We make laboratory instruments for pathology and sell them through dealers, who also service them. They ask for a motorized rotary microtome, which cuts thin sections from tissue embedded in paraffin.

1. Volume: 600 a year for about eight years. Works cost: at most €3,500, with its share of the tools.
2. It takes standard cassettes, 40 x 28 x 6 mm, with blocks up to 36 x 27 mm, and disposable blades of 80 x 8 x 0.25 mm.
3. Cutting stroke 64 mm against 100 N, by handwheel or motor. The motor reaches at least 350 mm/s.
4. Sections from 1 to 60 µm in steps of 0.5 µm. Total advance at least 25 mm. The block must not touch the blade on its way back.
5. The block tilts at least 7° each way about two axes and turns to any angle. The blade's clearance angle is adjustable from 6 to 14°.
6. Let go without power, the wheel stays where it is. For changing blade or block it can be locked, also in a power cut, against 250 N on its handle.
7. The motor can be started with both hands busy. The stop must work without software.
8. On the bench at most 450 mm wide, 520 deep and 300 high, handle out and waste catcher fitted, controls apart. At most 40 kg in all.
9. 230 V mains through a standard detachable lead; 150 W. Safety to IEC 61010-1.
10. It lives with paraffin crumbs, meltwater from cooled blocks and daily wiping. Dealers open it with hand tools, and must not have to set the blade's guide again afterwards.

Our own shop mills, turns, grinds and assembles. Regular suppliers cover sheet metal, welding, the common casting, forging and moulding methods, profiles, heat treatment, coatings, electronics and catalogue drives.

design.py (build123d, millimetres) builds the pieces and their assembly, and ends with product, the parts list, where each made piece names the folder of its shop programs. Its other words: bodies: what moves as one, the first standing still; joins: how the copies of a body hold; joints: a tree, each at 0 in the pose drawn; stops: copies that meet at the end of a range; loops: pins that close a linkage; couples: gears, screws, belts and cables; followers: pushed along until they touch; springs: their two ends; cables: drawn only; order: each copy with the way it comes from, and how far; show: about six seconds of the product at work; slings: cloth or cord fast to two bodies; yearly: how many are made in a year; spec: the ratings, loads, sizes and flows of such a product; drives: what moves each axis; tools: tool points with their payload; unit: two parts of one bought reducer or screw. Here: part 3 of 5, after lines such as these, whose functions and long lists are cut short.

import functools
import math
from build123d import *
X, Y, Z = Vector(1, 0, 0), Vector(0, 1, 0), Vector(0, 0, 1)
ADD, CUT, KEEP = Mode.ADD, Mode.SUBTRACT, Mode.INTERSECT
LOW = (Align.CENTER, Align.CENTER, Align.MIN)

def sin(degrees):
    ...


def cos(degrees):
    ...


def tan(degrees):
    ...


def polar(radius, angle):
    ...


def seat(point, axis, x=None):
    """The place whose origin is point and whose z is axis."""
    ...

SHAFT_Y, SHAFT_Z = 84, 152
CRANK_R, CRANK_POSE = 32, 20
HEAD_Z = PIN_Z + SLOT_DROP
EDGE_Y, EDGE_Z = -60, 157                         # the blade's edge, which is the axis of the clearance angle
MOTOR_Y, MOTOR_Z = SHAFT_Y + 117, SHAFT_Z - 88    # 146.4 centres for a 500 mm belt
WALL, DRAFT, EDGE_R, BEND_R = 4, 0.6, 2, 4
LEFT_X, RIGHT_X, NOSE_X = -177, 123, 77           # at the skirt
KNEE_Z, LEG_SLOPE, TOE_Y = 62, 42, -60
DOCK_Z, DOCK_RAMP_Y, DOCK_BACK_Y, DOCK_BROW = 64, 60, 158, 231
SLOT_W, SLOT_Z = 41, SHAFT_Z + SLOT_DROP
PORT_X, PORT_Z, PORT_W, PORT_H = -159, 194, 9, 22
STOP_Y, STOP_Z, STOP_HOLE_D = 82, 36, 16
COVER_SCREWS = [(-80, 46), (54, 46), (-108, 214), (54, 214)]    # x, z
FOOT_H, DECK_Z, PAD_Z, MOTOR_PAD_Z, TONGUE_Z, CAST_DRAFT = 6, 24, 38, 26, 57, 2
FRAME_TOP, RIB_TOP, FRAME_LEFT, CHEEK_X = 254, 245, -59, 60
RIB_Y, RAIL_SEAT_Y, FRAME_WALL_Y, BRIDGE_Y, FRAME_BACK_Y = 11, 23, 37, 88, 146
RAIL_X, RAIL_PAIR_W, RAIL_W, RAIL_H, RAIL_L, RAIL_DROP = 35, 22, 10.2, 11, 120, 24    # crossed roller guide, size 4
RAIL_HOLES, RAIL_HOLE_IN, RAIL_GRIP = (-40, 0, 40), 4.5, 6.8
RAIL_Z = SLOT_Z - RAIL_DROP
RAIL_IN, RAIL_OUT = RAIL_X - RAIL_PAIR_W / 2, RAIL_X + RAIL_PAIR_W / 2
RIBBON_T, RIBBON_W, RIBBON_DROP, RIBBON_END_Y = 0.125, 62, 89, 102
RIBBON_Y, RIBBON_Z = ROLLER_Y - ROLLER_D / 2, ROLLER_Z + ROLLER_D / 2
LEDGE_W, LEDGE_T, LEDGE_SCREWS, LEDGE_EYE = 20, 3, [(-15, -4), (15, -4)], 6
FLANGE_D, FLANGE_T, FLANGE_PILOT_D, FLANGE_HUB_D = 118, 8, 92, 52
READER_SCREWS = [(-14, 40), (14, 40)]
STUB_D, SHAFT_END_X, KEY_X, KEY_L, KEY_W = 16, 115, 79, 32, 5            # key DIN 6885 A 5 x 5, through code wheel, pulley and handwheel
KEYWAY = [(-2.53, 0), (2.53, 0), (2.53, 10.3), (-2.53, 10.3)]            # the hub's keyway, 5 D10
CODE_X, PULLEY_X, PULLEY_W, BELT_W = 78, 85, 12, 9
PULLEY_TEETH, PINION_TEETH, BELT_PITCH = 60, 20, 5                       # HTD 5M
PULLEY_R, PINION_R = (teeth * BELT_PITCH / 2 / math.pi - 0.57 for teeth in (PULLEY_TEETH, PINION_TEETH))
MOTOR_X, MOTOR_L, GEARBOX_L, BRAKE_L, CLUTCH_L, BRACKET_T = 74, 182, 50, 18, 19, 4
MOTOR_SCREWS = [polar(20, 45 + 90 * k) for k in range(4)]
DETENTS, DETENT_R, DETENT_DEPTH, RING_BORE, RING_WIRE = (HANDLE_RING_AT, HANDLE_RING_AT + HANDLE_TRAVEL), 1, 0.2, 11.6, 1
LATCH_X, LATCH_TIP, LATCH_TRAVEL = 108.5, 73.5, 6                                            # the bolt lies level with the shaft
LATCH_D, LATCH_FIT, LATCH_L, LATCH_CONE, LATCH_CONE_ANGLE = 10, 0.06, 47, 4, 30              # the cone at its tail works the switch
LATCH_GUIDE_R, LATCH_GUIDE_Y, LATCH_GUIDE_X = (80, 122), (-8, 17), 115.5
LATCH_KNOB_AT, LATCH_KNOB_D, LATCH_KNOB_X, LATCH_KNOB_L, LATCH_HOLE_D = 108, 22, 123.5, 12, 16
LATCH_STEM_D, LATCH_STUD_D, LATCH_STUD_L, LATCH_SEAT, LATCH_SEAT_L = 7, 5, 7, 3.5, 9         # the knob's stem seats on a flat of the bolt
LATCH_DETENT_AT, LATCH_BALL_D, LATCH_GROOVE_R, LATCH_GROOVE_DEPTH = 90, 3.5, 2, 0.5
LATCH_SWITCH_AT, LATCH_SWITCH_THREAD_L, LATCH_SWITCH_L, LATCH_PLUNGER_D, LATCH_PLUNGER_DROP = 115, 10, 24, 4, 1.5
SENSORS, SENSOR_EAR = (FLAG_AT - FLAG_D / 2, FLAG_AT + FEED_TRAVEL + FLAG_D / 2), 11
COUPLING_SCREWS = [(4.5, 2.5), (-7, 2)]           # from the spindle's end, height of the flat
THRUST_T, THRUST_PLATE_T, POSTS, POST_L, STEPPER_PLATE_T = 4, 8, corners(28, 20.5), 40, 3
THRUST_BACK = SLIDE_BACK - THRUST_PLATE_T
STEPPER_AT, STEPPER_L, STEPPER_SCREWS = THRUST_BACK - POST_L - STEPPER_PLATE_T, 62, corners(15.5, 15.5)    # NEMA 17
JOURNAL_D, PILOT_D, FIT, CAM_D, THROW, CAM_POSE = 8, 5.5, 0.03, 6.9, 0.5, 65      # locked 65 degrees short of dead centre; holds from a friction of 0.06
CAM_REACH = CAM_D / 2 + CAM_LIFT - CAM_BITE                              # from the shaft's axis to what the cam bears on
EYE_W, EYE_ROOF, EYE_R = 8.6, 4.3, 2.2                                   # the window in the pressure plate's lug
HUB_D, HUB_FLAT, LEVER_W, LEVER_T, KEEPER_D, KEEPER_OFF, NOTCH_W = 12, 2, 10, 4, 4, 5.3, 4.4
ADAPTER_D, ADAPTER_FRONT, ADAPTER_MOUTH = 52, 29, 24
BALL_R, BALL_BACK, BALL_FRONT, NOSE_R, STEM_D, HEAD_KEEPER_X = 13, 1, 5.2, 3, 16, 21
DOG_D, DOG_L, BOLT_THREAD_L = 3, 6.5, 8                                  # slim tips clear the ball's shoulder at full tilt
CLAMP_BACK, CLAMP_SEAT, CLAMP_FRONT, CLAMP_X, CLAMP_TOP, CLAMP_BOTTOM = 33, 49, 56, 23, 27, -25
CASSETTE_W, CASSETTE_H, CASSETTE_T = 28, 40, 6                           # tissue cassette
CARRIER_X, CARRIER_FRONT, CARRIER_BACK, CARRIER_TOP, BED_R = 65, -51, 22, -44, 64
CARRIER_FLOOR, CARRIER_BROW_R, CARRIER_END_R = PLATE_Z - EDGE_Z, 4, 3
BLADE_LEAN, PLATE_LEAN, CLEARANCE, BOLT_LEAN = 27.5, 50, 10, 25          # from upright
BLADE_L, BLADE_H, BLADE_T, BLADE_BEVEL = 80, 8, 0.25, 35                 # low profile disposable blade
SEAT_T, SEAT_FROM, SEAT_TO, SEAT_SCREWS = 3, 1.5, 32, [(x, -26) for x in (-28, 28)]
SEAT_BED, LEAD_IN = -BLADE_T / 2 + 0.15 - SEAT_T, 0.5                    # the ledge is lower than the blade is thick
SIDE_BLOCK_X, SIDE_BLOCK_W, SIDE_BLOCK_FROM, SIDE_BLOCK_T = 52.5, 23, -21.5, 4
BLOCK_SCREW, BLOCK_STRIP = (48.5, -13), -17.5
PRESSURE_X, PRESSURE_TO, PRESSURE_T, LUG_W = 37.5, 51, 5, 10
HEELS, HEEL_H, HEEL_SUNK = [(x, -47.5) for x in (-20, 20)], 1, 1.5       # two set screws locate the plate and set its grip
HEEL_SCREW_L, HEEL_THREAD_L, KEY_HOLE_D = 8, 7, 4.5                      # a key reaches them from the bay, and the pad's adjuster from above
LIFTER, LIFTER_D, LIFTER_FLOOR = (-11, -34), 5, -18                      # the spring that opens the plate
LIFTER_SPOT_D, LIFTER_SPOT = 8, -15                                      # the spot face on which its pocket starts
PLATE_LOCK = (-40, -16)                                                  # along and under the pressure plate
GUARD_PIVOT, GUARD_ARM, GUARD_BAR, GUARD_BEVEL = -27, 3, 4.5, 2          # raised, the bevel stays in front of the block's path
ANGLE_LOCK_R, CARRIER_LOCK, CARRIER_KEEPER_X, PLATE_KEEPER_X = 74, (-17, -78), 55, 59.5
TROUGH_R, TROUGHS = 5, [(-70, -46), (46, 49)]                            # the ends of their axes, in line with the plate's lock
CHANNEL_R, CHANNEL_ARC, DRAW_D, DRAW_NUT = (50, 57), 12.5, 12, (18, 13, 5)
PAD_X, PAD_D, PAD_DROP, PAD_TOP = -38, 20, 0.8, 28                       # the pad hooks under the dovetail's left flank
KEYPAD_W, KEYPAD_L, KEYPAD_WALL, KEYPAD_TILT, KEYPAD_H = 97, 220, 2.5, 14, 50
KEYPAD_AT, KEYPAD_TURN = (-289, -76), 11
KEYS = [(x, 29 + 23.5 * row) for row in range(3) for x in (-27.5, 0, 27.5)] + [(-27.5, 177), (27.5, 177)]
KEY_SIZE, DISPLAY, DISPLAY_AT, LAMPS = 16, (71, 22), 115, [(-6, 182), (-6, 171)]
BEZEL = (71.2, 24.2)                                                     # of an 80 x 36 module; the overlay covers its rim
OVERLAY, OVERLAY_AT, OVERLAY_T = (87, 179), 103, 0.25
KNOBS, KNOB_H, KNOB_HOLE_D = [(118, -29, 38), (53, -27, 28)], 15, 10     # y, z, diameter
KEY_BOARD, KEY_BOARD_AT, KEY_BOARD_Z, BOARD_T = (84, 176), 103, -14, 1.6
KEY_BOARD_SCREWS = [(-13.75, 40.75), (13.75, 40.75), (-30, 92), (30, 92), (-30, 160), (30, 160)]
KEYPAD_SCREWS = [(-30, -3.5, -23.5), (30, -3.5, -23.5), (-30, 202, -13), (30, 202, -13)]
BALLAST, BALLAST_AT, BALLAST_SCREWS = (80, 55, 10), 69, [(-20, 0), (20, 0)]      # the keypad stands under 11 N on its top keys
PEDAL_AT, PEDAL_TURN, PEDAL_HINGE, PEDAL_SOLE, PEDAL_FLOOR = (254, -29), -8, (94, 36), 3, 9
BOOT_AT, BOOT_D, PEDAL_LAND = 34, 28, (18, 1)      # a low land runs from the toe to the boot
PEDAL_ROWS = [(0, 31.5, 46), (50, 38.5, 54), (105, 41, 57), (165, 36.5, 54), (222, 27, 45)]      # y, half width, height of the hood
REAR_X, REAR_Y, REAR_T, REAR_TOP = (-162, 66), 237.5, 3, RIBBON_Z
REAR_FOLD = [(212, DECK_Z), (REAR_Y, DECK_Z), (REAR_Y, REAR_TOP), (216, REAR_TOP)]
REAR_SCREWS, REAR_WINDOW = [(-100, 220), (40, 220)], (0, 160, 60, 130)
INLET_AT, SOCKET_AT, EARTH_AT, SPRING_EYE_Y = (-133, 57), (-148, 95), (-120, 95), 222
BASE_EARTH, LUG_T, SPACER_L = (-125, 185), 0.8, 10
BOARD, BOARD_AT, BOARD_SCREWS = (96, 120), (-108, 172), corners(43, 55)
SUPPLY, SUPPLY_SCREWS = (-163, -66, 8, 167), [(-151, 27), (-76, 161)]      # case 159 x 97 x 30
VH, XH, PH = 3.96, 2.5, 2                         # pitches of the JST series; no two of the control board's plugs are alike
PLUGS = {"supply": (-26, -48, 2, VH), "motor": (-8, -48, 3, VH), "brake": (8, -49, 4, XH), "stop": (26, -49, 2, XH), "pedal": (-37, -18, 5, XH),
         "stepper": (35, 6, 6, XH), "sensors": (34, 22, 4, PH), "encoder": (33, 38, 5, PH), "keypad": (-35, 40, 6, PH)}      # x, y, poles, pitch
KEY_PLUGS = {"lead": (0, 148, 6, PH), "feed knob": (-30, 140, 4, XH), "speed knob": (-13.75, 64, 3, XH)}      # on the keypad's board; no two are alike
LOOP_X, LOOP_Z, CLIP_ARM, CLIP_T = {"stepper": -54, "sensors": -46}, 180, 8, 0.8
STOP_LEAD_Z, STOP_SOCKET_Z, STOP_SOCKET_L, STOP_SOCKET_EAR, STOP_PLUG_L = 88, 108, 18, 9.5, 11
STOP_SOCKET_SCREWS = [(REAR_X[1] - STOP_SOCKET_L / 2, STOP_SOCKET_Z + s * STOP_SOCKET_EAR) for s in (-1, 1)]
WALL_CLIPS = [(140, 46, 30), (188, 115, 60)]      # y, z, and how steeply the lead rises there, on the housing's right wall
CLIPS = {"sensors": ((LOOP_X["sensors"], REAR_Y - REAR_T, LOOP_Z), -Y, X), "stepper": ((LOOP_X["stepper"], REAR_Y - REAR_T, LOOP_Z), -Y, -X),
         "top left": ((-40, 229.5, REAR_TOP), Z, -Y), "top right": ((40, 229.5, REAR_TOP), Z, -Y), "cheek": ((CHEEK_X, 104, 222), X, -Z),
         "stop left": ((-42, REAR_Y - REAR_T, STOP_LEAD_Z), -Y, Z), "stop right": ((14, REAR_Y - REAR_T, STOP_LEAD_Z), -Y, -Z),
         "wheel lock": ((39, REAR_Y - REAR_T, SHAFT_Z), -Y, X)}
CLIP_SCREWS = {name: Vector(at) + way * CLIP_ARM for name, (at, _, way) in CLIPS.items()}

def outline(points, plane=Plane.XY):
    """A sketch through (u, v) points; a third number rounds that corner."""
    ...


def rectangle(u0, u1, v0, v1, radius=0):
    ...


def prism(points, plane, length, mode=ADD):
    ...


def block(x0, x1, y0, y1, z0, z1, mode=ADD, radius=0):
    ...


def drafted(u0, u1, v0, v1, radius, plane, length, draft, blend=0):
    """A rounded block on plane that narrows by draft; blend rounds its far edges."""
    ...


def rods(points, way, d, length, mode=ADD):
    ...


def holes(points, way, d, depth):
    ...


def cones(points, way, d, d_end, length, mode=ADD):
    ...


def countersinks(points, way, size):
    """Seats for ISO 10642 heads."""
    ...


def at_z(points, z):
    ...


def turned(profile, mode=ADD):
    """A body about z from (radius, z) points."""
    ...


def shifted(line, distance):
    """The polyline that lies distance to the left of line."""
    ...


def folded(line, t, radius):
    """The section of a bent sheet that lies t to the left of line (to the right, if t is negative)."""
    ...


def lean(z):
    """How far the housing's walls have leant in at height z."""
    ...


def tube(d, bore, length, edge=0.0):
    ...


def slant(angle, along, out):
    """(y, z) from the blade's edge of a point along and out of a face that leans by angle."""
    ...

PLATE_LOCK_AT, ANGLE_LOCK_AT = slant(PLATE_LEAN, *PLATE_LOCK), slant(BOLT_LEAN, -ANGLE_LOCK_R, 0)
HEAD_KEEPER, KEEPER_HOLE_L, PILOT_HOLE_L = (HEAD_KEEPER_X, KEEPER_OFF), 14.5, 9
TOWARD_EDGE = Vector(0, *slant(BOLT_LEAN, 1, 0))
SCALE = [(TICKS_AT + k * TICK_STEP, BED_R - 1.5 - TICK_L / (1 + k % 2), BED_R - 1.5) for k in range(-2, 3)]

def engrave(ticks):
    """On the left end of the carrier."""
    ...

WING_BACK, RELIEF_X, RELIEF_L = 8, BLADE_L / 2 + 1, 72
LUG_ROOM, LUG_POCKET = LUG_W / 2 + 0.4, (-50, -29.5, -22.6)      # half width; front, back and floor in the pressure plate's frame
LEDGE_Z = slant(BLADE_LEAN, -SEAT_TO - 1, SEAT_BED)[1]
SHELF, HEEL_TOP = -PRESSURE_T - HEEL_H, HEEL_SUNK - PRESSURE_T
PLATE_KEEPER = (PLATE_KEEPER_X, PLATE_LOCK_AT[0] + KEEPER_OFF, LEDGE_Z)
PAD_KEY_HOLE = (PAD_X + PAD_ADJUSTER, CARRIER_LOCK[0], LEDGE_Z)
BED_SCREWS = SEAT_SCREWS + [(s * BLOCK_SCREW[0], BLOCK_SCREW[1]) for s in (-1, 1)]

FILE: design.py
def segment_section(stock=0):
    """stock: what the extruded profile has more on the seat's bed and on the round back."""
    bed = SEAT_BED + stock
    brow, foot = ((level - bed * sin(BLADE_LEAN)) / cos(BLADE_LEAN) for level in (0, LEDGE_Z))
    shelf = [((LEDGE_Z - SHELF * sin(PLATE_LEAN)) / cos(PLATE_LEAN), SHELF), (-PRESSURE_TO - 0.5, SHELF), (-PRESSURE_TO - 1.5, -PRESSURE_T), (-60, -PRESSURE_T), (-75, -36)]
    inner, outer = CHANNEL_R
    with BuildSketch(Plane.YZ) as section:
        Polygon((WING_BACK, -80), (WING_BACK, 0), slant(BLADE_LEAN, brow, bed), slant(BLADE_LEAN, foot, bed), *[slant(PLATE_LEAN, *p) for p in shelf], align=None)
        fillet(section.vertices().sort_by_distance((WING_BACK, 0, 0))[0], 2.5)
        Circle(BED_R + stock, mode=KEEP)
        with BuildLine():
            a, b = (-90 - BOLT_LEAN + k * CHANNEL_ARC for k in (-1, 1))
            CenterArc((0, 0), outer, a, b - a)
            CenterArc((0, 0), inner, a, b - a)
            Line(polar(inner, a), polar(outer, a))
            Line(polar(inner, b), polar(outer, b))
        make_face(mode=CUT)
    return section.sketch


def leaning(angle):
    """The plane through the blade's edge that leans by angle; y runs up it, z out of it toward the user."""
    return Plane((0, 0, 0), x_dir=X, z_dir=(0, *slant(angle, 0, 1)))


def trough(start, end):
    """A round-bottomed trough in the segment's ledge."""
    y, z = PLATE_LOCK_AT
    with BuildPart() as room:
        with BuildSketch(Plane.XY.offset(z)):
            with Locations(((start + end) / 2, y)):
                SlotCenterToCenter(end - start, 2 * TROUGH_R)
        extrude(amount=LEDGE_Z - z + 1)
        rods([(start, y, z)], X, 2 * TROUGH_R, end - start)
        with Locations((start, y, z), (end, y, z)):
            Sphere(TROUGH_R)
    return room.part


def make_segment():
    bed, back, shelf = leaning(BLADE_LEAN), leaning(CLEARANCE), leaning(PLATE_LEAN)
    with BuildPart() as segment:
        extrude(segment_section(), CARRIER_X, both=True)
        holes([bed.from_local_coords((x, y, SEAT_BED)) for x, y in BED_SCREWS], -bed.z_dir, 3, 8.5)
        prism(rectangle(-RELIEF_X, RELIEF_X, -RELIEF_L, 20, 6.5), back, -30, CUT)
        prism(rectangle(-RELIEF_X, RELIEF_X, -13, 20, 2.2), back.offset(-1), 8, CUT)
        with BuildSketch(Plane(TOWARD_EDGE * (1 - CHANNEL_R[1] + 2), x_dir=X, z_dir=-TOWARD_EDGE)):
            SlotOverall(21, 8.6, rotation=90)
        extrude(amount=12, mode=CUT)
        prism(rectangle(-LUG_ROOM, LUG_ROOM, *LUG_POCKET[:2], 3.2), shelf, LUG_POCKET[2], CUT)
        holes([shelf.from_local_coords((x, y, SHELF)) for x, y in HEELS], -shelf.z_dir, 4, HEEL_THREAD_L)
        holes([shelf.from_local_coords((x, y, SHELF - HEEL_THREAD_L)) for x, y in HEELS], -shelf.z_dir, KEY_HOLE_D, BED_R)
        holes([PAD_KEY_HOLE], -Z, KEY_HOLE_D, BED_R)
        for d, floor in ((LIFTER_SPOT_D, LIFTER_SPOT), (LIFTER_D, LIFTER_FLOOR)):
            holes([shelf.from_local_coords((*LIFTER, 0))], -shelf.z_dir, d, -floor)
        holes([(CARRIER_X, *PLATE_LOCK_AT)], -X, JOURNAL_D, CARRIER_X)
        holes([PLATE_KEEPER], -Z, KEEPER_D, KEEPER_HOLE_L)
        for ends in TROUGHS:
            add(trough(*ends), mode=CUT)
        engrave(SCALE)
    return segment.part


def blade_way(half, ledge_top):
    """Sinks the blade's bed between x = -half and half; bed and ledge fall away at both ends, so that the blade meets no step."""
    face = -BLADE_T / 2
    prism([(-half, 0), (-half, -BLADE_H - LEAD_IN), (-half + 3 * LEAD_IN, -BLADE_H), (half - 3 * LEAD_IN, -BLADE_H), (half, -BLADE_H - LEAD_IN), (half, 0)],
          Plane.XY.offset(face), ledge_top - face, CUT)
    for s in (-1, 1):
        prism([(s * half, face - LEAD_IN), (s * half, ledge_top), (s * (half - LEAD_IN - ledge_top + face), ledge_top)], Plane.XZ, SEAT_TO, CUT)


def make_blade_seat():
    """In the blade's frame. The blade stands on the ledge; the back is ground to the clearance angle."""
    top, slope = SEAT_BED + SEAT_T, tan(BLADE_LEAN - CLEARANCE)
    with BuildPart() as part:
        prism([(-SEAT_FROM, top), (-SEAT_TO, top), (-SEAT_TO, SEAT_BED), (SEAT_BED / slope, SEAT_BED), (-SEAT_FROM, -SEAT_FROM * slope)],
              Plane.YZ.offset(-BLADE_L / 2), BLADE_L)
        blade_way(BLADE_L / 2, top)
        holes(at_z(SEAT_SCREWS, SEAT_BED), Z, 3.4, SEAT_T)
        countersinks(at_z(SEAT_SCREWS, top), -Z, 3)
    return part.part


def side_block(side):
    """In the blade's frame, about its own middle. The blade is pushed in from the side, along a rebate that is flush with the seat."""
    half, top, screw_at = SIDE_BLOCK_W / 2, SEAT_BED + SIDE_BLOCK_T, (side * (BLOCK_SCREW[0] - SIDE_BLOCK_X), BLOCK_SCREW[1])
    with BuildPart() as part:
        block(-half, half, SIDE_BLOCK_FROM, -SEAT_FROM, SEAT_BED, top, radius=1)
        block(-half, half, SIDE_BLOCK_FROM, BLOCK_STRIP, -BLADE_T / 2, top, CUT)
        blade_way(half, top)
        holes([(*screw_at, SEAT_BED)], Z, 3.4, SIDE_BLOCK_T)
        countersinks([(*screw_at, top)], -Z, 3)
    return part.part


def make_side_block():
    return side_block(1)


def make_left_side_block():
    return side_block(-1)


NOSE_ANGLE, LUG_R = PLATE_LEAN - BLADE_LEAN, 7


def nose_y(z):
    """Where the face of the pressure plate that lies on the blade is at depth z."""
    return (z - BLADE_T / 2 / cos(NOSE_ANGLE)) / tan(NOSE_ANGLE)


def make_pressure_plate():
    along, under = PLATE_LOCK
    with BuildPart() as plate:
        prism([(nose_y(-0.5), 0), (-PRESSURE_TO, 0), (-PRESSURE_TO, -PRESSURE_T), (nose_y(-PRESSURE_T), -PRESSURE_T), (nose_y(-0.5), -0.5)],
              Plane.YZ.offset(-PRESSURE_X), 2 * PRESSURE_X)
        prism([(along + LUG_R, -PRESSURE_T), (along - LUG_R, -PRESSURE_T), (along - LUG_R, under - 3), (along - LUG_R + 3, under - 6),
               (along + LUG_R - 3, under - 6), (along + LUG_R, under - 3)], Plane.YZ.offset(-LUG_W / 2), LUG_W)
        prism(rectangle(along - EYE_W / 2, along + EYE_W / 2, under - CAM_REACH, under + EYE_ROOF, EYE_R), Plane.YZ.offset(-LUG_W / 2), LUG_W, CUT)
        holes(at_z(HEELS, -PRESSURE_T), Z, 4.2, HEEL_SUNK)
        holes([(*LIFTER, -PRESSURE_T)], Z, LIFTER_D, HEEL_SUNK)
        for s in (-1, 1):
            holes([(s * PRESSURE_X, GUARD_PIVOT, -PRESSURE_T / 2)], X * -s, 2, 6.5)
    return plate.part


def make_plate_spring():
    """7 N lift the plate's nose 1 mm off the blade when the lock is open."""
    return tube(LIFTER_D - 0.5, LIFTER_D - 1.5, HEEL_TOP - LIFTER_FLOOR)


GUARD_X, GUARD_END = PRESSURE_X + 0.2, -PRESSURE_TO - 0.4 - GUARD_BAR


def make_guard():
    out, bar, ear = GUARD_X + GUARD_ARM, GUARD_END + GUARD_BAR, GUARD_PIVOT + 2.5
    with BuildPart() as guard:
        prism([(GUARD_X, ear), (GUARD_X, bar), (-GUARD_X, bar), (-GUARD_X, ear), (-out, ear), (-out, -39, 3), (-out - 6, -46, 3), (-out, -52, 3),
               (-out, GUARD_END, 1.5), (out, GUARD_END, 1.5), (out, ear)], Plane.XY.offset(-PRESSURE_T), PRESSURE_T)
        prism([(GUARD_END, -GUARD_BEVEL), (GUARD_END + GUARD_BEVEL, 0), (GUARD_END, 0)], Plane.YZ.offset(-out), 2 * out, CUT)
        holes([(-out, GUARD_PIVOT, -PRESSURE_T / 2)], X, 2.1, 2 * out)
    return guard.part


# ================================================================ keypad
def standing(along, height):
    """(y, z) on the keypad of a point that lies along the bench from the face's front edge, at height."""
    return along * cos(KEYPAD_TILT) + (height - KEYPAD_H) * sin(KEYPAD_TILT), (height - KEYPAD_H) * cos(KEYPAD_TILT) - along * sin(KEYPAD_TILT)


KEYPAD_RIM = [(-70, -26), (-14, -26), standing(30, 2), standing(160, 2), (171, -53), (179, -51), (KEYPAD_L - 1, -4), (KEYPAD_L + 40, -4)]
KEYPAD_FOLD = [(-10, -24.5), (3.5, -24.5), standing(36, 3), standing(156, 3), (195, -14), (207, -14)]
KEYPAD_RIB = [(207.6, -15.5), (209, -15.5), (209.2, 0), (207.4, 0)]      # it stands over the bottom's cut edge
KEYPAD_GLAND = 0.55                               # part of the way up the rear facet


def keypad_under(length):
    """All that lies below the shell's rim."""
    with BuildPart() as under:
        prism([*KEYPAD_RIM, (KEYPAD_RIM[-1][0], -130), (KEYPAD_RIM[0][0], -130)], Plane.YZ.offset(-length / 2), length)
    return under.part


@functools.cache
def keypad_body(wall=0):
    half, grow = KEYPAD_W / 2 - wall, 100 * tan(1)
    with BuildPart() as body:
        prism(shifted([(-100 * tan(30), -100), (0, 0), (KEYPAD_L, 0), (KEYPAD_L + grow, -100)], -wall), Plane.YZ.offset(-60), 120)
        prism([(-half, 0), (half, 0), (half + 1.2 * grow, -120), (-half - 1.2 * grow, -120)], Plane.XZ.offset(-250), 350, KEEP)
        fillet([e for e in body.edges() if e.center().Z > -90], max(2.5 - wall, 0.8))
    return body.part


def face_openings(z, length, window):
    for x, y in KEYS:
        block(x - KEY_SIZE / 2, x + KEY_SIZE / 2, y - KEY_SIZE / 2, y + KEY_SIZE / 2, z, z + length, CUT, 2.5)
    block(-window[0] / 2, window[0] / 2, DISPLAY_AT - window[1] / 2, DISPLAY_AT + window[1] / 2, z, z + length, CUT, 1)
    holes(at_z(LAMPS, z), Z, 3.3, length)


def flank(side, y, z):
    """The place on the keypad's left (-1) or right (1) flank."""
    return seat((side * (KEYPAD_W / 2 - z * tan(1)), y, z), (side * cos(1), 0, sin(1)), Y)

@functools.cache
def keypad_moulding():
    bosses = at_z(KEY_BOARD_SCREWS, KEY_BOARD_Z) + KEYPAD_SCREWS
    with BuildPart() as shell:
        add(keypad_body())
        add(keypad_body(KEYPAD_WALL), mode=CUT)
        add(keypad_under(120), mode=CUT)
        with BuildPart():
            cones(bosses, Z, 6, 6.8, 24)
            prism(KEYPAD_RIB, Plane.YZ.offset(-50), 100)
            add(keypad_body(KEYPAD_WALL / 2), mode=KEEP)
        holes(at_z(KEY_BOARD_SCREWS, KEY_BOARD_Z), Z, 2.3, -KEY_BOARD_Z - 2)
        holes(KEYPAD_SCREWS, Z, 2.3, 8)
        face_openings(-KEYPAD_WALL - 0.5, 4, [size + 1.2 for size in BEZEL])
    return shell.part


def make_keypad_shell():
    with BuildPart() as shell:
        add(keypad_moulding())
        with Locations(*[flank(s, y, z) for s in (-1, 1) for y, z, _ in KNOBS]):
            Cylinder(KNOB_HOLE_D / 2, 2 * KEYPAD_WALL + 2, mode=CUT)
    return shell.part


def make_keypad_overlay():
    with BuildPart() as overlay:
        block(-OVERLAY[0] / 2, OVERLAY[0] / 2, OVERLAY_AT - OVERLAY[1] / 2, OVERLAY_AT + OVERLAY[1] / 2, 0, OVERLAY_T, radius=4)
        face_openings(0, OVERLAY_T, DISPLAY)
    return overlay.part


def gland_place():
    (y0, z0), (y1, z1) = KEYPAD_FOLD[3:5]
    return seat((0, y0 + (y1 - y0) * KEYPAD_GLAND, z0 + (z1 - z0) * KEYPAD_GLAND), (0, z1 - z0, y0 - y1), X)


def on_floor(x, along, height):
    """A place in the keypad whose z is upright."""
    return seat((x, *standing(along, height)), (0, sin(KEYPAD_TILT), cos(KEYPAD_TILT)), X)


def make_keypad_weight():
    with BuildPart() as weight:
        Box(*BALLAST, align=LOW)
        holes(at_z(BALLAST_SCREWS, 0), Z, 4, BALLAST[2])
    return weight.part


def make_keypad_bottom():
    width = KEYPAD_W - 2 * KEYPAD_WALL
    with BuildPart() as bottom:
        prism(folded(KEYPAD_FOLD, 1, 1.5), Plane.YZ.offset(-width / 2), width)
        holes(KEYPAD_SCREWS, -Z, 3.4, 1)
        with Locations(gland_place()):
            Cylinder(6, 4, mode=CUT)
        with Locations(*[on_floor(x, BALLAST_AT + y, 3) for x, y in BALLAST_SCREWS]):
            Cylinder(2.25, 4, mode=CUT)
    return bottom.part


def circuit_board(size, screws):
    with BuildPart() as board:
        block(-size[0] / 2, size[0] / 2, -size[1] / 2, size[1] / 2, 0, BOARD_T)
        holes(at_z(screws, 0), Z, 3.2, BOARD_T)
    return board.part


def make_keypad_board():
    return circuit_board(KEY_BOARD, [(x, y - KEY_BOARD_AT) for x, y in KEY_BOARD_SCREWS])


# ================================================================ electrics
SPACERS = [(BOARD_AT[0] + x, BOARD_AT[1] + z) for x, z in BOARD_SCREWS]
REAR_CLIPS = [name for name in CLIPS if name != "cheek"]
INLET_BODY, INLET_SCREWS = (47, 27), [(INLET_AT[0], INLET_AT[1] + z) for z in (-20, 20)]      # C14 inlet with fuse drawer and switch


def make_control_board():
    with BuildPart() as board:
        add(circuit_board(BOARD, BOARD_SCREWS))
        holes([(x + (k - (poles - 1) / 2) * VH, y, 0) for x, y, poles, pitch in PLUGS.values() if pitch == VH for k in range(poles)], Z, 1.7, BOARD_T)
    return board.part


def make_rear_plate():
    """With the rear cover off, four screws free the control board, which then comes out to the left."""
    back = Plane.XZ.offset(-REAR_Y)
    with BuildPart() as plate:
        prism(folded(REAR_FOLD, REAR_T, REAR_T), Plane.YZ.offset(REAR_X[0]), REAR_X[1] - REAR_X[0])
        for x, z, w, h, radius in ((*REAR_WINDOW, 6), (*INLET_AT, INLET_BODY[0] + 0.6, INLET_BODY[1] + 0.6, 1)):
            prism(rectangle(x - w / 2, x + w / 2, z - h / 2, z + h / 2, radius), back, REAR_T, CUT)
        for points, d in ((COVER_SCREWS, 5.4), (SPACERS, 3.6), (INLET_SCREWS + STOP_SOCKET_SCREWS, 3), ([SOCKET_AT], 16.4), ([EARTH_AT], 4.5)):
            holes([(x, REAR_Y, z) for x, z in points], -Y, d, REAR_T)
        holes(at_z(REAR_SCREWS, DECK_Z), Z, 5.4, REAR_T)
        holes([(0, SPRING_EYE_Y, REAR_TOP)], -Z, 3.5, REAR_T)
        for name in REAR_CLIPS:
            holes([CLIP_SCREWS[name]], -CLIPS[name][1], 3, REAR_T)
    return plate.part


# ================================================================ standard parts
def socket(z, af, depth):
    prism([polar(af / 2 / cos(30), 60 * k) for k in range(6)], Plane.XY.offset(z - depth), depth, CUT)


@functools.cache
def screw(name):
    """A screw by its standard's name, as "ISO4762 M4x12"."""
    kind, size = name.split()
    d, length = map(float, size.lstrip("M").split("x"))
    r, tip = d / 2, min(0.12 * d, 0.6)
    head, key = {3: (2.75, 2.5), 4: (3.5, 3), 5: (4.25, 4), 6: (5, 5), 8: (6.5, 6)}.get(d, (0.95 * d, 0.6 * d))
    top = {"ISO4762": [(r, 0), (head, 0), (head, 0.9 * d), (0.9 * head, d), (0, d)],
           "ISO7380": [(r, 0), (0.95 * d, 0), (0.95 * d, 0.08 * d), (0.86 * d, 0.22 * d), (0.38 * d, 0.55 * d), (0, 0.55 * d)],
           "ISO10642": [(r, -0.62 * d), (1.12 * d, 0), (0, 0)],
           "ISO4026": [(r, 0), (0, 0)],
           "TAPPING": [(r, 0), (head, 0), (head, 0.48 * d), (0.62 * d, 0.83 * d), (0, 0.83 * d)]}[kind]
    with BuildPart() as part:
        turned([(0, -length), *([(0.1 * d, -length), (r, 0.8 * d - length)] if kind == "TAPPING" else [(r - tip, -length), (r, tip - length)]), *top])
        socket(top[-1][1], key if kind == "ISO4762" else 0.55 * d, (0.55 if kind == "ISO4762" else 0.35) * d)
    return part.part


def dowel(d, length):
    return tube(d, 0, length, d / 10)


def spring_pin(d, length):
    with BuildPart() as pin:
        add(tube(d + 0.08, 0.6 * d, length))
        block(-0.15, 0.15, 0, d, 0, length, CUT)
    return pin.part


def hex_nut(d, af, height):
    with BuildPart() as part:
        prism([polar(af / 2 / cos(30), 60 * k) for k in range(6)], Plane.XY, height)
        holes([(0, 0, 0)], Z, d, height)
    return part.part


def stepped(*steps, bore=0):
    """A round part from (diameter, from, to) steps along z."""
    with BuildPart() as part:
        for d, z0, z1 in steps:
            rods([(0, 0, z0)], Z, d, z1 - z0)
        if bore:
            holes([(0, 0, -300)], Z, bore, 600)
    return part.part


def shoulder_screw(d, length, thread, reach, head, height):
    """ISO 7379; z = 0 at the shoulder."""
    with BuildPart() as part:
        add(stepped((thread, -reach, 0), (d - 0.02, 0, length), (head, length, length + height)))
        socket(length + height, thread * 0.65, height / 2)
    return part.part


def hole_plug(d, hole):
    core, rib = hole / 2 - 0.6, hole / 2 + 0.3
    with BuildPart() as part:
        turned([(0, -5), *[p for z in (-5, -3.5, -2) for p in ((core, z), (rib, z + 1), (core, z + 1))], (core, 0), (d / 2, 0), (d / 2 - 0.5, 0.7), (0, 1)])
    return part.part


def snap_plug(d):
    """Four legs catch behind the keypad's wall."""
    r, catch = KNOB_HOLE_D / 2 - 0.05, -KEYPAD_WALL - 0.05
    with BuildPart() as part:
        turned([(r - 0.8, -6), (r - 0.3, -6), (r + 0.4, catch), (r, catch), (r, 0), (d / 2, 0), (d / 2 - 0.5, 0.7), (0, 1), (0, 0), (r - 0.8, 0)])
        block(-1, 1, -d, d, -6, 0, CUT)
        block(-d, d, -1, 1, -6, 0, CUT)
    return part.part


def o_ring(bore, cord):
    with BuildPart() as part:
        Torus((bore + cord) / 2, cord / 2)
    return part.part


def parallel_key():
    with BuildPart() as part:
        with BuildSketch():
            SlotOverall(KEY_L, KEY_W)
        extrude(amount=KEY_W)
    return part.part


def cup_screw():
    """ISO 4029 M6 x 6; z = 0 at the centre of a ball that lies in its cup."""
    rim = NOSE_R * cos(30)
    with BuildPart() as part:
        turned([(0, NOSE_R / cos(30)), (NOSE_R * sin(30), rim), (3, rim + 1.5), (3, rim + 6), (0, rim + 6)])
        socket(rim + 6, 3, 2)
    return part.part


def snap_ring():
    with BuildPart() as part:
        Torus((RING_BORE + RING_WIRE) / 2, RING_WIRE / 2, major_angle=330, align=None)
    return part.part


def cable_clip(d):
    """The lead runs along y, the tab lies toward +x."""
    with BuildPart() as part:
        rods([(0, -3.5, d / 2 + CLIP_T)], Y, d + 2 * CLIP_T, 7)
        block(0, CLIP_ARM + 3.5, -3.5, 3.5, 0, 2 * CLIP_T)
        holes([(0, -3.5, d / 2 + CLIP_T)], Y, d, 7)
        holes([(CLIP_ARM, 0, 0)], Z, 3.2, 2 * CLIP_T)
    return part.part


def wall_clip():
    """For a 3 mm lead, which runs along y."""
    with BuildPart() as part:
        block(-8, 8, -8, 8, 0, CLIP_T, radius=2)
        block(-2.5, 2.5, -3.5, 3.5, CLIP_T, 3 + 2 * CLIP_T)
        holes([(0, -3.5, 1.5 + CLIP_T)], Y, 3, 7)
    return part.part


def hex_post():
    with BuildPart() as part:
        prism([polar(3.5 / cos(30), 60 * k) for k in range(6)], Plane.XY, POST_L)
        rods([(0, 0, 0)], -Z, 4, THRUST_PLATE_T + 7)
        holes([(0, 0, POST_L)], -Z, 4, 10)
    return part.part


def ring_lug():
    with BuildPart() as part:
        rods([(0, 0, 0)], Z, 8, LUG_T)
        block(-1.5, 1.5, 0, 9, 0, LUG_T)
        rods([(0, 7, 1.8)], Y, 3.5, 8)
        holes([(0, 0, 0)], Z, 4.3, LUG_T)
    return part.part


def cable_tie():
    """Round a hexagon post and the lead that lies at its -x side."""
    with BuildPart() as part:
        for grow, mode in ((1, ADD), (0, CUT)):
            half, end = 3.5 + grow, -11 - grow
            prism([*[polar(half / cos(30), a) for a in (-60, 0, 60)], (end, half, half - 0.5), (end, -half, half - 0.5)], Plane.XY, 2.5, mode)
        block(-8, -3.5, 4, 7.5, -1, 3.5)
    return part.part


def grommet():
    """Split, so that it goes onto the lead behind its plug; z = 0 on the wall's outside."""
    with BuildPart() as part:
        for grow, z0, z1 in ((0.5, -WALL, 0), (2, 0, 1.5), (2, -WALL - 1.5, -WALL)):
            with BuildSketch(Plane.XY.offset(z0)):
                SlotOverall(PORT_H + grow, PORT_W + grow, rotation=90)
            extrude(amount=z1 - z0)
        holes([(0, 0, 1.5)], -Z, 5, WALL + 3)
    return part.part


# ================================================================ bought units
def guide_rail():
    """x from its back toward the groove, y along it, z from its seat."""
    vee = 2 * math.sqrt(2) - (RAIL_PAIR_W / 2 - RAIL_W) + 0.01
    with BuildPart() as rail:
        prism([(0, 0), (RAIL_W, 0), (RAIL_W, RAIL_H / 2 - vee), (RAIL_W - vee, RAIL_H / 2), (RAIL_W, RAIL_H / 2 + vee), (RAIL_W, RAIL_H), (0, RAIL_H)],
              Plane.XZ.offset(-RAIL_L / 2), RAIL_L)
        holes([(RAIL_HOLE_IN, y, 0) for y in RAIL_HOLES], Z, 4.3, RAIL_H)
        holes([(RAIL_HOLE_IN, y, RAIL_GRIP) for y in RAIL_HOLES], Z, 8, RAIL_H)
    return rail.part


def roller_cage():
    with BuildPart() as cage:
        block(-0.25, 0.25, -39, 39, -4, 4)
        for k in range(-5, 6):
            with Locations(seat((0, 7 * k, 0), (1 if k % 2 else -1, 0, 1))):
                Cylinder(2, 3.8)
    return cage.part


def toothed(radius, teeth, z, width):
    rods([(0, 0, z)], Z, 2 * radius, width)
    holes([(*polar(radius - 0.6, 360 / teeth * (k + 0.5)), z) for k in range(teeth)], Z, 3.1, width)


def shaft_pulley():
    with BuildPart() as pulley:
        toothed(PULLEY_R, PULLEY_TEETH, 0, PULLEY_W)
        holes([(0, 0, 0)], Z, STUB_D, PULLEY_W)
        prism(KEYWAY, Plane.XY, PULLEY_W, CUT)
    return pulley.part


def code_wheel():
    """The keyway puts its index at the top of the stroke."""
    with BuildPart() as wheel:
        add(stepped((23, 0, PULLEY_X - CODE_X), (72, 2, 2.6), bore=STUB_D))
        prism(KEYWAY, Plane.XY, PULLEY_X - CODE_X, CUT)
    return wheel.part


PINION_SCREW_AT = PULLEY_W + 3.5


def motor_pulley():
    with BuildPart() as pulley:
        toothed(PINION_R, PINION_TEETH, 0.5, PULLEY_W - 1)
        add(stepped((36, -0.5, 0.5), (36, PULLEY_W - 0.5, PULLEY_W + 0.5), (24, PULLEY_W + 0.5, PULLEY_W + 6.5)))
        holes([(0, 0, -1)], Z, 12, 20)
        holes([(0, 0, PINION_SCREW_AT)], Y, 4, 12)
    return pulley.part


def toothed_belt():
    """About the crankshaft, x toward the motor; drawn without its teeth."""
    span = math.hypot(MOTOR_Y - SHAFT_Y, MOTOR_Z - SHAFT_Z)
    angle = math.degrees(math.acos((PULLEY_R - PINION_R) / span))
    with BuildPart() as belt:
        for grow, mode in ((1.6, ADD), (0, CUT)):
            (a, b), (c, d) = polar(PULLEY_R + grow, angle), polar(PINION_R + grow, angle)
            with BuildSketch():
                with BuildLine():
                    ThreePointArc((a, b), (-PULLEY_R - grow, 0), (a, -b))
                    Line((a, -b), (span + c, -d))
                    ThreePointArc((span + c, -d), (span + PINION_R + grow, 0), (span + c, d))
                    Line((span + c, d), (a, b))
                make_face()
            extrude(amount=BELT_W, mode=mode)
    return belt.part


def gear_motor():
    with BuildPart() as motor:
        add(stepped((28, 0, 3), (52, -GEARBOX_L, 0), (30, -MOTOR_L, -GEARBOX_L), (63, -MOTOR_L, -GEARBOX_L - BRAKE_L - CLUTCH_L)))
        block(-10, 10, 28, 36, 8 - MOTOR_L, 24 - MOTOR_L)
        holes([(0, 0, 3)], -Z, 12.06, 15)
        holes(at_z(MOTOR_SCREWS, 0), -Z, 5, 11)
    return motor.part


def motor_shaft():
    with BuildPart() as shaft:
        rods([(0, 0, -12)], Z, 12, 41)
        block(-6, 6, 5, 6, 9, 29, CUT)
    return shaft.part


def magnet_ring(length):
    """The case of the brake or of the clutch, on the gearbox's input side."""
    return tube(56, 30, length, 0.5)


def code_reader():
    """In the shaft's frame, z from the flange's face."""
    disc = CODE_X + 2 - CHEEK_X - FLANGE_T
    with BuildPart() as reader:
        block(-10, 10, 30, 46, 0, 16)
        block(-18, 18, 36, 44, 0, 4, radius=2)
        block(-10, 10, 30, 37.5, disc - 0.6, disc + 1.2, CUT)
        holes(at_z(READER_SCREWS, 0), Z, 3.2, 4)
    return reader.part


def stepper():
    with BuildPart() as motor:
        block(-21, 21, -21, 21, -27, 0, radius=4)
        prism([(s * a, t * b) for s, t, a, b in ((1, 1, 21, 16), (1, 1, 16, 21), (-1, 1, 16, 21), (-1, 1, 21, 16), (-1, -1, 21, 16), (-1, -1, 16, 21), (1, -1, 16, 21), (1, -1, 21, 16))],
              Plane.XY.offset(-STEPPER_L), STEPPER_L - 27)
        block(-27, -21, -8, 8, -39, -30)
        rods([(0, 0, 0)], Z, 22, 2)
        holes([(0, 0, 2)], -Z, 5.06, 12)
        holes(at_z(STEPPER_SCREWS, 0), -Z, 3, 7)
    return motor.part


def stepper_shaft():
    with BuildPart() as shaft:
        rods([(0, 0, -10)], Z, 5, 27)
        block(-3, 3, COUPLING_SCREWS[1][1], 3, 5, 17, CUT)
    return shaft.part


def coupling():
    with BuildPart() as part:
        add(stepped((16, -1, 9), bore=6))
        add(stepped((16, -12, -1), bore=5))
        holes([(0, 0, z) for z, _ in COUPLING_SCREWS], Y, 3, 8)
    return part.part


def light_barrier():
    with BuildPart() as fork:
        block(-SENSOR_EAR - 3, SENSOR_EAR + 3, -3, 3, 0, 2, radius=1)
        block(-7, 7, -3, 3, 0, 12)
        block(-2.7, 2.7, -3, 3, 0, 8.5, CUT)
        holes([(s * SENSOR_EAR, 0, 0) for s in (-1, 1)], Z, 3.2, 2)
    return fork.part


def knurled(d, z, length, flutes):
    rods([(0, 0, z)], Z, d, length)
    holes([(*polar(d / 2 + 0.2, 360 / flutes * k), z) for k in range(flutes)], Z, 1.2, length)


def spring_bolt_body():
    neck = ADAPTER_D / 2 - STEM_D / 2
    with BuildPart() as body:
        knurled(12, neck, 12, 20)
        rods([(0, 0, neck)], -Z, 8, BOLT_THREAD_L)
        holes([(0, 0, 0)], Z, DOG_D + 0.05, 40)
    return body.part


def blade():
    bevel = BLADE_T / 2 / tan(BLADE_BEVEL / 2)
    with BuildPart() as part:
        prism([(0, 0), (-bevel, BLADE_T / 2), (-BLADE_H, BLADE_T / 2), (-BLADE_H, -BLADE_T / 2), (-bevel, -BLADE_T / 2)], Plane.YZ.offset(-BLADE_L / 2), BLADE_L)
    return part.part


def cassette():
    with BuildPart() as part:
        block(-CASSETTE_W / 2, CASSETTE_W / 2, -CASSETTE_H / 2, CASSETTE_H / 2, 0, CASSETTE_T, radius=1.6)
        add(drafted(-13.5, 13.5, -18, 18, 2, Plane.XY.offset(CASSETTE_T), -EDGE_Y - 0.2 - CLAMP_SEAT - CASSETTE_T, 5))
    return part.part


def stop_button_body():
    with BuildPart() as body:
        add(stepped((15.6, -32, -14), (STOP_HOLE_D, -14, 0)))
        block(-9.5, 9.5, -9.5, 9.5, 0, 4, radius=1.5)
        holes([(0, 0, 4)], -Z, 10.1, 14)
    return body.part


def stop_button_head():
    with BuildPart() as head:
        add(drafted(-10, 10, -10, 10, 3, Plane.XY.offset(7), 10, 2, 1.5))
        rods([(0, 0, 7)], -Z, 10, 14)
    return head.part


def round_tipped(d, length):
    """A plunger whose tip lies at z = 0."""
    with BuildPart() as part:
        turned([(0, 0), (d / 2, 0, d / 2 - 0.01), (d / 2, length), (0, length)])
    return part.part


def detent_ball():
    with BuildPart() as ball:
        Sphere(LATCH_BALL_D / 2, align=LOW)
    return ball.part


LATCH_DETENT_L = LATCH_GUIDE_Y[1] - LATCH_D / 2 - 0.2


def detent_body():
    """z = 0 under its head."""
    with BuildPart() as body:
        add(stepped((6, -LATCH_DETENT_L, 0), (10, 0, 6)))
        socket(6, 3, 3)
        holes([(0, 0, -LATCH_DETENT_L)], Z, LATCH_BALL_D + 0.05, LATCH_DETENT_L - 1)
    return body.part


def plunger_switch():
    """z = 0 under its hexagon; the plug stands on top."""
    with BuildPart() as body:
        add(stepped((8, -LATCH_SWITCH_THREAD_L, 0), (11, 0, LATCH_SWITCH_L - 8), (8, 0, LATCH_SWITCH_L)))
        prism([polar(6 / cos(30), 60 * k) for k in range(6)], Plane.XY, 5)
        holes([(0, 0, -LATCH_SWITCH_THREAD_L)], Z, LATCH_PLUNGER_D + 0.05, LATCH_SWITCH_THREAD_L + 2)
    return body.part


def keyed_nose(play):
    """The section of the stop plug's nose; one corner is cut, so that it goes in one way only."""
    half = 3.5 + play
    return [(-half, 5 - half), (half - 2, 5 - half), (half, 7 - half), (half, 5 + half), (-half, 5 + half)]


def stop_socket():
    """z = 0 at its mouth, y = 0 on the rear plate."""
    ears = -STOP_SOCKET_L / 2
    with BuildPart() as part:
        block(-5, 5, 0, 10, -STOP_SOCKET_L, 0)
        block(-STOP_SOCKET_EAR - 3.5, STOP_SOCKET_EAR + 3.5, 0, 2, ears - 4, ears + 4)
        prism([(10, 0), (10.8, -2), (10.8, -3), (10, -3)], Plane.YZ.offset(-2), 4)
        prism(keyed_nose(0.05), Plane.XY, -9, CUT)
        holes([(s * STOP_SOCKET_EAR, 0, ears) for s in (-1, 1)], Y, 3.2, 2)
    return part.part


def stop_plug():
    """Its latch hooks behind the socket's ramp."""
    with BuildPart() as part:
        block(-5, 5, 0.5, 9.5, 0, STOP_PLUG_L)
        prism(keyed_nose(0), Plane.XY, -8.5)
        prism([(9.5, 9), (9.5, 7), (10.9, 7), (10.9, -3.05), (10.2, -3.05), (10.2, -4), (11.2, -6), (11.9, -6), (11.9, 9)], Plane.YZ.offset(-2), 4)
    return part.part


def power_supply():
    x0, x1, y0, y1 = SUPPLY
    with BuildPart() as supply:
        block(x0, x1, y0, y1, 0, 30)
        for x, y in SUPPLY_SCREWS:
            block(x - 12, x + 12, y0 if y < 100 else y - 6, y + 6, 1.5, 30, CUT)
        block(x0, x1 - 22, y1 - 12, y1, 16, 30, CUT)
        holes(at_z(SUPPLY_SCREWS, 0), Z, 4.5, 2)
        holes([(x0 + 7 + 9.5 * k, y1 - 6, 16) for k in range(7)], -Z, 6, 1.5)
    return supply.part


def mains_inlet():
    w, h = INLET_BODY
    with BuildPart() as inlet:
        block(-w / 2, w / 2, -h / 2, h / 2, -28, 0, radius=1)
        block(-29, 29, -24, 24, 0, 2.5, radius=4)
        prism([(-18, -8), (6, -8), (6, 3), (1, 8), (-13, 8), (-18, 3)], Plane.XY.offset(-14), 17, CUT)      # IEC 60320 C14
        for x, y in ((-13, -2), (-6, 2), (1, -2)):
            block(x - 1, x + 1, y - 2, y + 2, -14, -2)
        block(9, 17, -8, 8, 2.5, 5.5, radius=1)
        holes([(0, z - INLET_AT[1], 0) for _, z in INLET_SCREWS], Z, 3.3, 2.5)
    return inlet.part


def plug(poles, pitch):
    with BuildPart() as part:
        block(-poles * pitch / 2 - 1.2, poles * pitch / 2 + 1.2, -1.15 * pitch, 1.15 * pitch, 0, 2.8 * pitch)
        block(-poles * pitch / 2, poles * pitch / 2, -0.8 * pitch, 0.8 * pitch, 0, 4 * pitch)
    return part.part


def key_switch():
    half = KEY_SIZE / 2 - 0.4
    with BuildPart() as key:
        block(-6, 6, -6, 6, 0, 5)
        block(-half, half, -half, half, 5, 0.9 - KEY_BOARD_Z, radius=2.4)
    return key.part


def display():
    """The module stands on its header and a spacer strip."""
    with BuildPart() as module:
        for x in (-37, 37):
            block(x - 1.25, x + 1.25, -5, 5, 0, 2.5)
        block(-40, 40, -18, 18, 2.5, 2.5 + BOARD_T)
        block(-BEZEL[0] / 2, BEZEL[0] / 2, -BEZEL[1] / 2, BEZEL[1] / 2, 2.5, -KEY_BOARD_Z - 0.3)
    return module.part


def encoder_body():
    with BuildPart() as body:
        block(-8, 8, -8, 8, -KEYPAD_WALL - 9, -KEYPAD_WALL)
        rods([(0, 0, -KEYPAD_WALL)], Z, KNOB_HOLE_D, KEYPAD_WALL + 4.5)
        holes([(0, 0, -6)], Z, 6.05, 12)
    return body.part


def encoder_shaft():
    with BuildPart() as shaft:
        rods([(0, 0, -6)], Z, 6, 19)
        block(1.5, 3, -3, 3, 6, 13, CUT)
    return shaft.part


def knob(d):
    with BuildPart() as part:
        turned([(10, 1), (d / 2, 1), (d / 2, 1 + KNOB_H, 1.2), (0, 1 + KNOB_H), (0, 6), (10, 6)])
        add(encoder_shaft(), mode=CUT)
    return part.part


def pedal_base():
    y, z = PEDAL_HINGE
    with BuildPart() as base:
        loft([outline([(-w, PEDAL_SOLE), (w, PEDAL_SOLE), (w - 1.5, h - 4, 4), (0, h, 3 * w), (1.5 - w, h - 4, 4)], Plane.XZ.offset(-at)) for at, w, h in PEDAL_ROWS])
        prism([(-1, PEDAL_FLOOR), (45, PEDAL_FLOOR, 90), (y + 2, 45, 20), (y + 7, 70), (-1, 70)], Plane.YZ.offset(-50), 100, CUT)
        block(-33.5, 33.5, -1, y + 9, PEDAL_FLOOR, 70, CUT)
        block(-PEDAL_LAND[0] / 2, PEDAL_LAND[0] / 2, 1, BOOT_AT, PEDAL_FLOOR, PEDAL_FLOOR + PEDAL_LAND[1])
        holes([(0, BOOT_AT, PEDAL_FLOOR)], Z, BOOT_D + 0.4, PEDAL_LAND[1])
        holes([(-37, y, z)], X, 6.1, 74)
        holes([(s * 24.5, 13, 0) for s in (-1, 1)], Z, 6.5, PEDAL_FLOOR)
    return base.part


def pedal_sole():
    left = [(2 - w, at) for at, w, _ in PEDAL_ROWS]
    with BuildPart() as sole:
        prism([*left, *[(-x, y) for x, y in left[::-1]]], Plane.XY, PEDAL_SOLE)
    return sole.part


def pedal_tread():
    y, z = PEDAL_HINGE
    with BuildPart() as tread:
        prism([(7, 35, 2), (60, 33, 60), (y + 8, z - 10, 5), (y + 8, 54, 2), (55, 52, 200), (7, 42, 3)], Plane.YZ.offset(-33), 66)
        for x in range(-28, 29, 4):
            prism([(6, 41), (55, 51.2, 200), (y + 4, 53), (y + 4, 60), (6, 60)], Plane.YZ.offset(x - 0.75), 1.5, CUT)
        rods([(-36.8, y, z)], X, 6, 73.6)
    return tread.part


def pedal_boot():
    with BuildPart() as boot:
        turned([(0, 0), (BOOT_D / 2, 0), (BOOT_D / 2 - 1, 11, 3), (5, 15), (0, 15)])
    return boot.part


# ================================================================ places
SHAFT = seat((0, SHAFT_Y, SHAFT_Z), X, Y)         # z is the product's x, y is up
CRANK = SHAFT * Rot(0, 0, CRANK_POSE)
LATCH = seat((LATCH_X, SHAFT_Y + LATCH_TIP, SHAFT_Z), Y, X)
LATCH_KNOB = seat((LATCH_X + LATCH_SEAT, SHAFT_Y + LATCH_KNOB_AT, SHAFT_Z), X, Y)
LATCH_DETENT, LATCH_SWITCH = (seat((LATCH_X, SHAFT_Y + at, SHAFT_Z + LATCH_GUIDE_Y[1]), Z, Y) for at in (LATCH_DETENT_AT, LATCH_SWITCH_AT))
MOTOR = seat((MOTOR_X, MOTOR_Y, MOTOR_Z), X, Y)
FEED = seat((0, 0, HEAD_Z), -Y, X)
EDGE = Pos(0, EDGE_Y, EDGE_Z)
BLADE, PRESSURE, DRAW = EDGE * leaning(BLADE_LEAN).location, EDGE * leaning(PLATE_LEAN).location, EDGE * seat((0, 0, 0), TOWARD_EDGE, X)
KEYPAD = Pos(*KEYPAD_AT, KEYPAD_H) * Rot(0, 0, KEYPAD_TURN) * Rot(KEYPAD_TILT, 0, 0)
PEDAL = Pos(*PEDAL_AT, 0) * Rot(0, 0, PEDAL_TURN)
CONTROL = seat((BOARD_AT[0], REAR_Y - REAR_T - SPACER_L, BOARD_AT[1]), -Y, X)
EARTH = seat((EARTH_AT[0], REAR_Y - REAR_T, EARTH_AT[1]), -Y, X)
EARTH_NUTS = (LUG_T, 3 * LUG_T + 3.2)             # the inlet's lug has a nut of its own
EARTH_LUGS = [*[EARTH * Pos(0, 0, z) * Rot(0, 0, turn) for z, turn in ((0, 180), (LUG_T + 3.2, 140), (2 * LUG_T + 3.2, 220))], Pos(*BASE_EARTH, DECK_Z)]
TIES = [FEED * Pos(*POSTS[3], z) * Rot(0, 0, turn) for z, turn in ((-170, 0), (-148, -60))]
PORT = seat((PORT_X, DOCK_BACK_Y + 0.5, PORT_Z), -Y, X)
LEDGE = Pos(0, RIBBON_END_Y, RIBBON_Z - LEDGE_T)
WIPER = seat((0, WALL + lean(SLOT_Z) - lean(KNEE_Z), SLOT_Z), (0, cos(DRAFT), -sin(DRAFT)), -X)
STOP_SOCKET = seat((REAR_X[1], REAR_Y - REAR_T, STOP_SOCKET_Z), X, Z)
WALL_CLIP_PLACES = [seat((RIGHT_X - WALL - lean(z), y, z), (-cos(DRAFT), 0, -sin(DRAFT)), Y) * Rot(0, 0, -90 - rise) for y, z, rise in WALL_CLIPS]
KNOB_PLACES = [KEYPAD * flank(-1, y, z) for y, z, _ in KNOBS]
FLIP = Rot(180, 0, 0)
BRACKET_SEAT = MOTOR_PAD_Z + BRACKET_T
PAD = EDGE * Pos(PAD_X, CARRIER_LOCK[0], CARRIER_FLOOR)
BALLAST_PLACE = KEYPAD * on_floor(0, BALLAST_AT, 4)
CLIP_PLACES = {name: seat(*place) for name, place in CLIPS.items()}
LEADS = {"stepper": 4, "sensors": 3}              # the two leads that move; the others that are clipped are 3 thick
RAIL_PLACES = [seat((x, RAIL_SEAT_Y, z), -Y, X * way) for x, z, way in
               ((-RAIL_OUT, RAIL_Z, 1), (RAIL_OUT, RAIL_Z, -1), (-RAIL_IN, HEAD_Z - RAIL_DROP, -1), (RAIL_IN, HEAD_Z - RAIL_DROP, 1))]
CAGE_Z = (RAIL_Z + HEAD_Z - RAIL_DROP) / 2
LOCK_NUT_AT = THRUST_BACK - THRUST_T - 0.6


def control_plug(name):
    return CONTROL * Pos(*PLUGS[name][:2], BOARD_T)


def plugged(name):
    return control_plug(name) * plug(*PLUGS[name][2:])


def keypad_plug(name):
    return KEYPAD * Pos(*KEY_PLUGS[name][:2], KEY_BOARD_Z - BOARD_T) * FLIP


def key_plugged(name):
    return keypad_plug(name) * plug(*KEY_PLUGS[name][2:])


def on_rear(points, y=REAR_Y, axis=Y):
    return [seat((x, y, z), axis, X) for x, z in points]


def spread(place, points, z, turn=Pos()):
    return [place * Pos(x, y, z) * turn for x, y in points]


def point(place, *local):
    return list((place * Pos(*local)).position)


def axis_of(place, *local):
    return list(Vector(point(place, *local)) - place.position)


def copies(name, count):
    return [f"{name}-{k + 1}" for k in range(count)]


def put(names, way=None, travel=40, **more):
    names = [n if n.startswith("@") or n.rpartition("-")[2].isdigit() else n + "-1" for n in ([names] if isinstance(names, str) else names)]
    return {"put": names, **({"from": list(way), "travel": travel} if way else {}), **more}


def thread(d, pitch, start, end, male=False):
    return {"male": male, "d": d, "pitch": pitch, "from": list(start), "to": list(end)}


def tapped(points, d, pitch, z0, z1):
    return [thread(d, pitch, (x, y, z0), (x, y, z1)) for x, y in points]


def made(name, material, finish=None, **more):
    return {name: {"folder": name.lower().replace(" ", "_"), "material": material, **({"finish": finish} if finish else {}), **more}}


def bought(name, what, finish=None, grams=None, material=None, **more):
    return {name: {"bought": what, **{k: v for k, v in (("finish", finish), ("grams", grams), ("material", material)) if v}, **more}}


def hinge(name, on, moves, at, axis, span=None, **more):
    return {"name": name, "type": "hinge", "on": on, "moves": moves, "at": list(at), "axis": list(axis), **({"range": span} if span else {}), **more}


def slider(name, on, moves, at, axis, span, **more):
    return {**hinge(name, on, moves, at, axis, span, **more), "type": "slide"}


def cable(d, finish, *through):
    return {"d": d, "finish": finish, "through": [[body, list(at), list(way)] for body, at, way in through]}

def from_board(name, d, finish, *through):
    """A lead that leaves the plug of that name on the control board."""
    return cable(d, finish, ("frame", point(control_plug(name), 0, 0, 4 * PLUGS[name][3]), -Y), *through)


def to_keypad(name):
    return "frame", point(keypad_plug(name), 0, 0, 4 * KEY_PLUGS[name][3]), KEYPAD_UP


def clipped(name, way):
    return "frame", point(CLIP_PLACES[name], 0, 0, LEADS.get(name, 3) / 2 + CLIP_T), way


def hanging_loop(name, y):
    """From its clip on the rear plate a lead hangs in a U, whose bottom goes half as far as the slide (as the cages do), and rises at y."""
    _, (x, back, _), _ = clip = clipped(name, -Z)
    return clip, ("left cage", (x, (back + y) / 2, LOOP_Z - 46), -Y), ("slide", (x, y, HEAD_Z), Z)


def from_lug(k, way=1):
    return "frame", point(EARTH_LUGS[k], 0, 15, 1.8), axis_of(EARTH_LUGS[k], 0, way, 0)
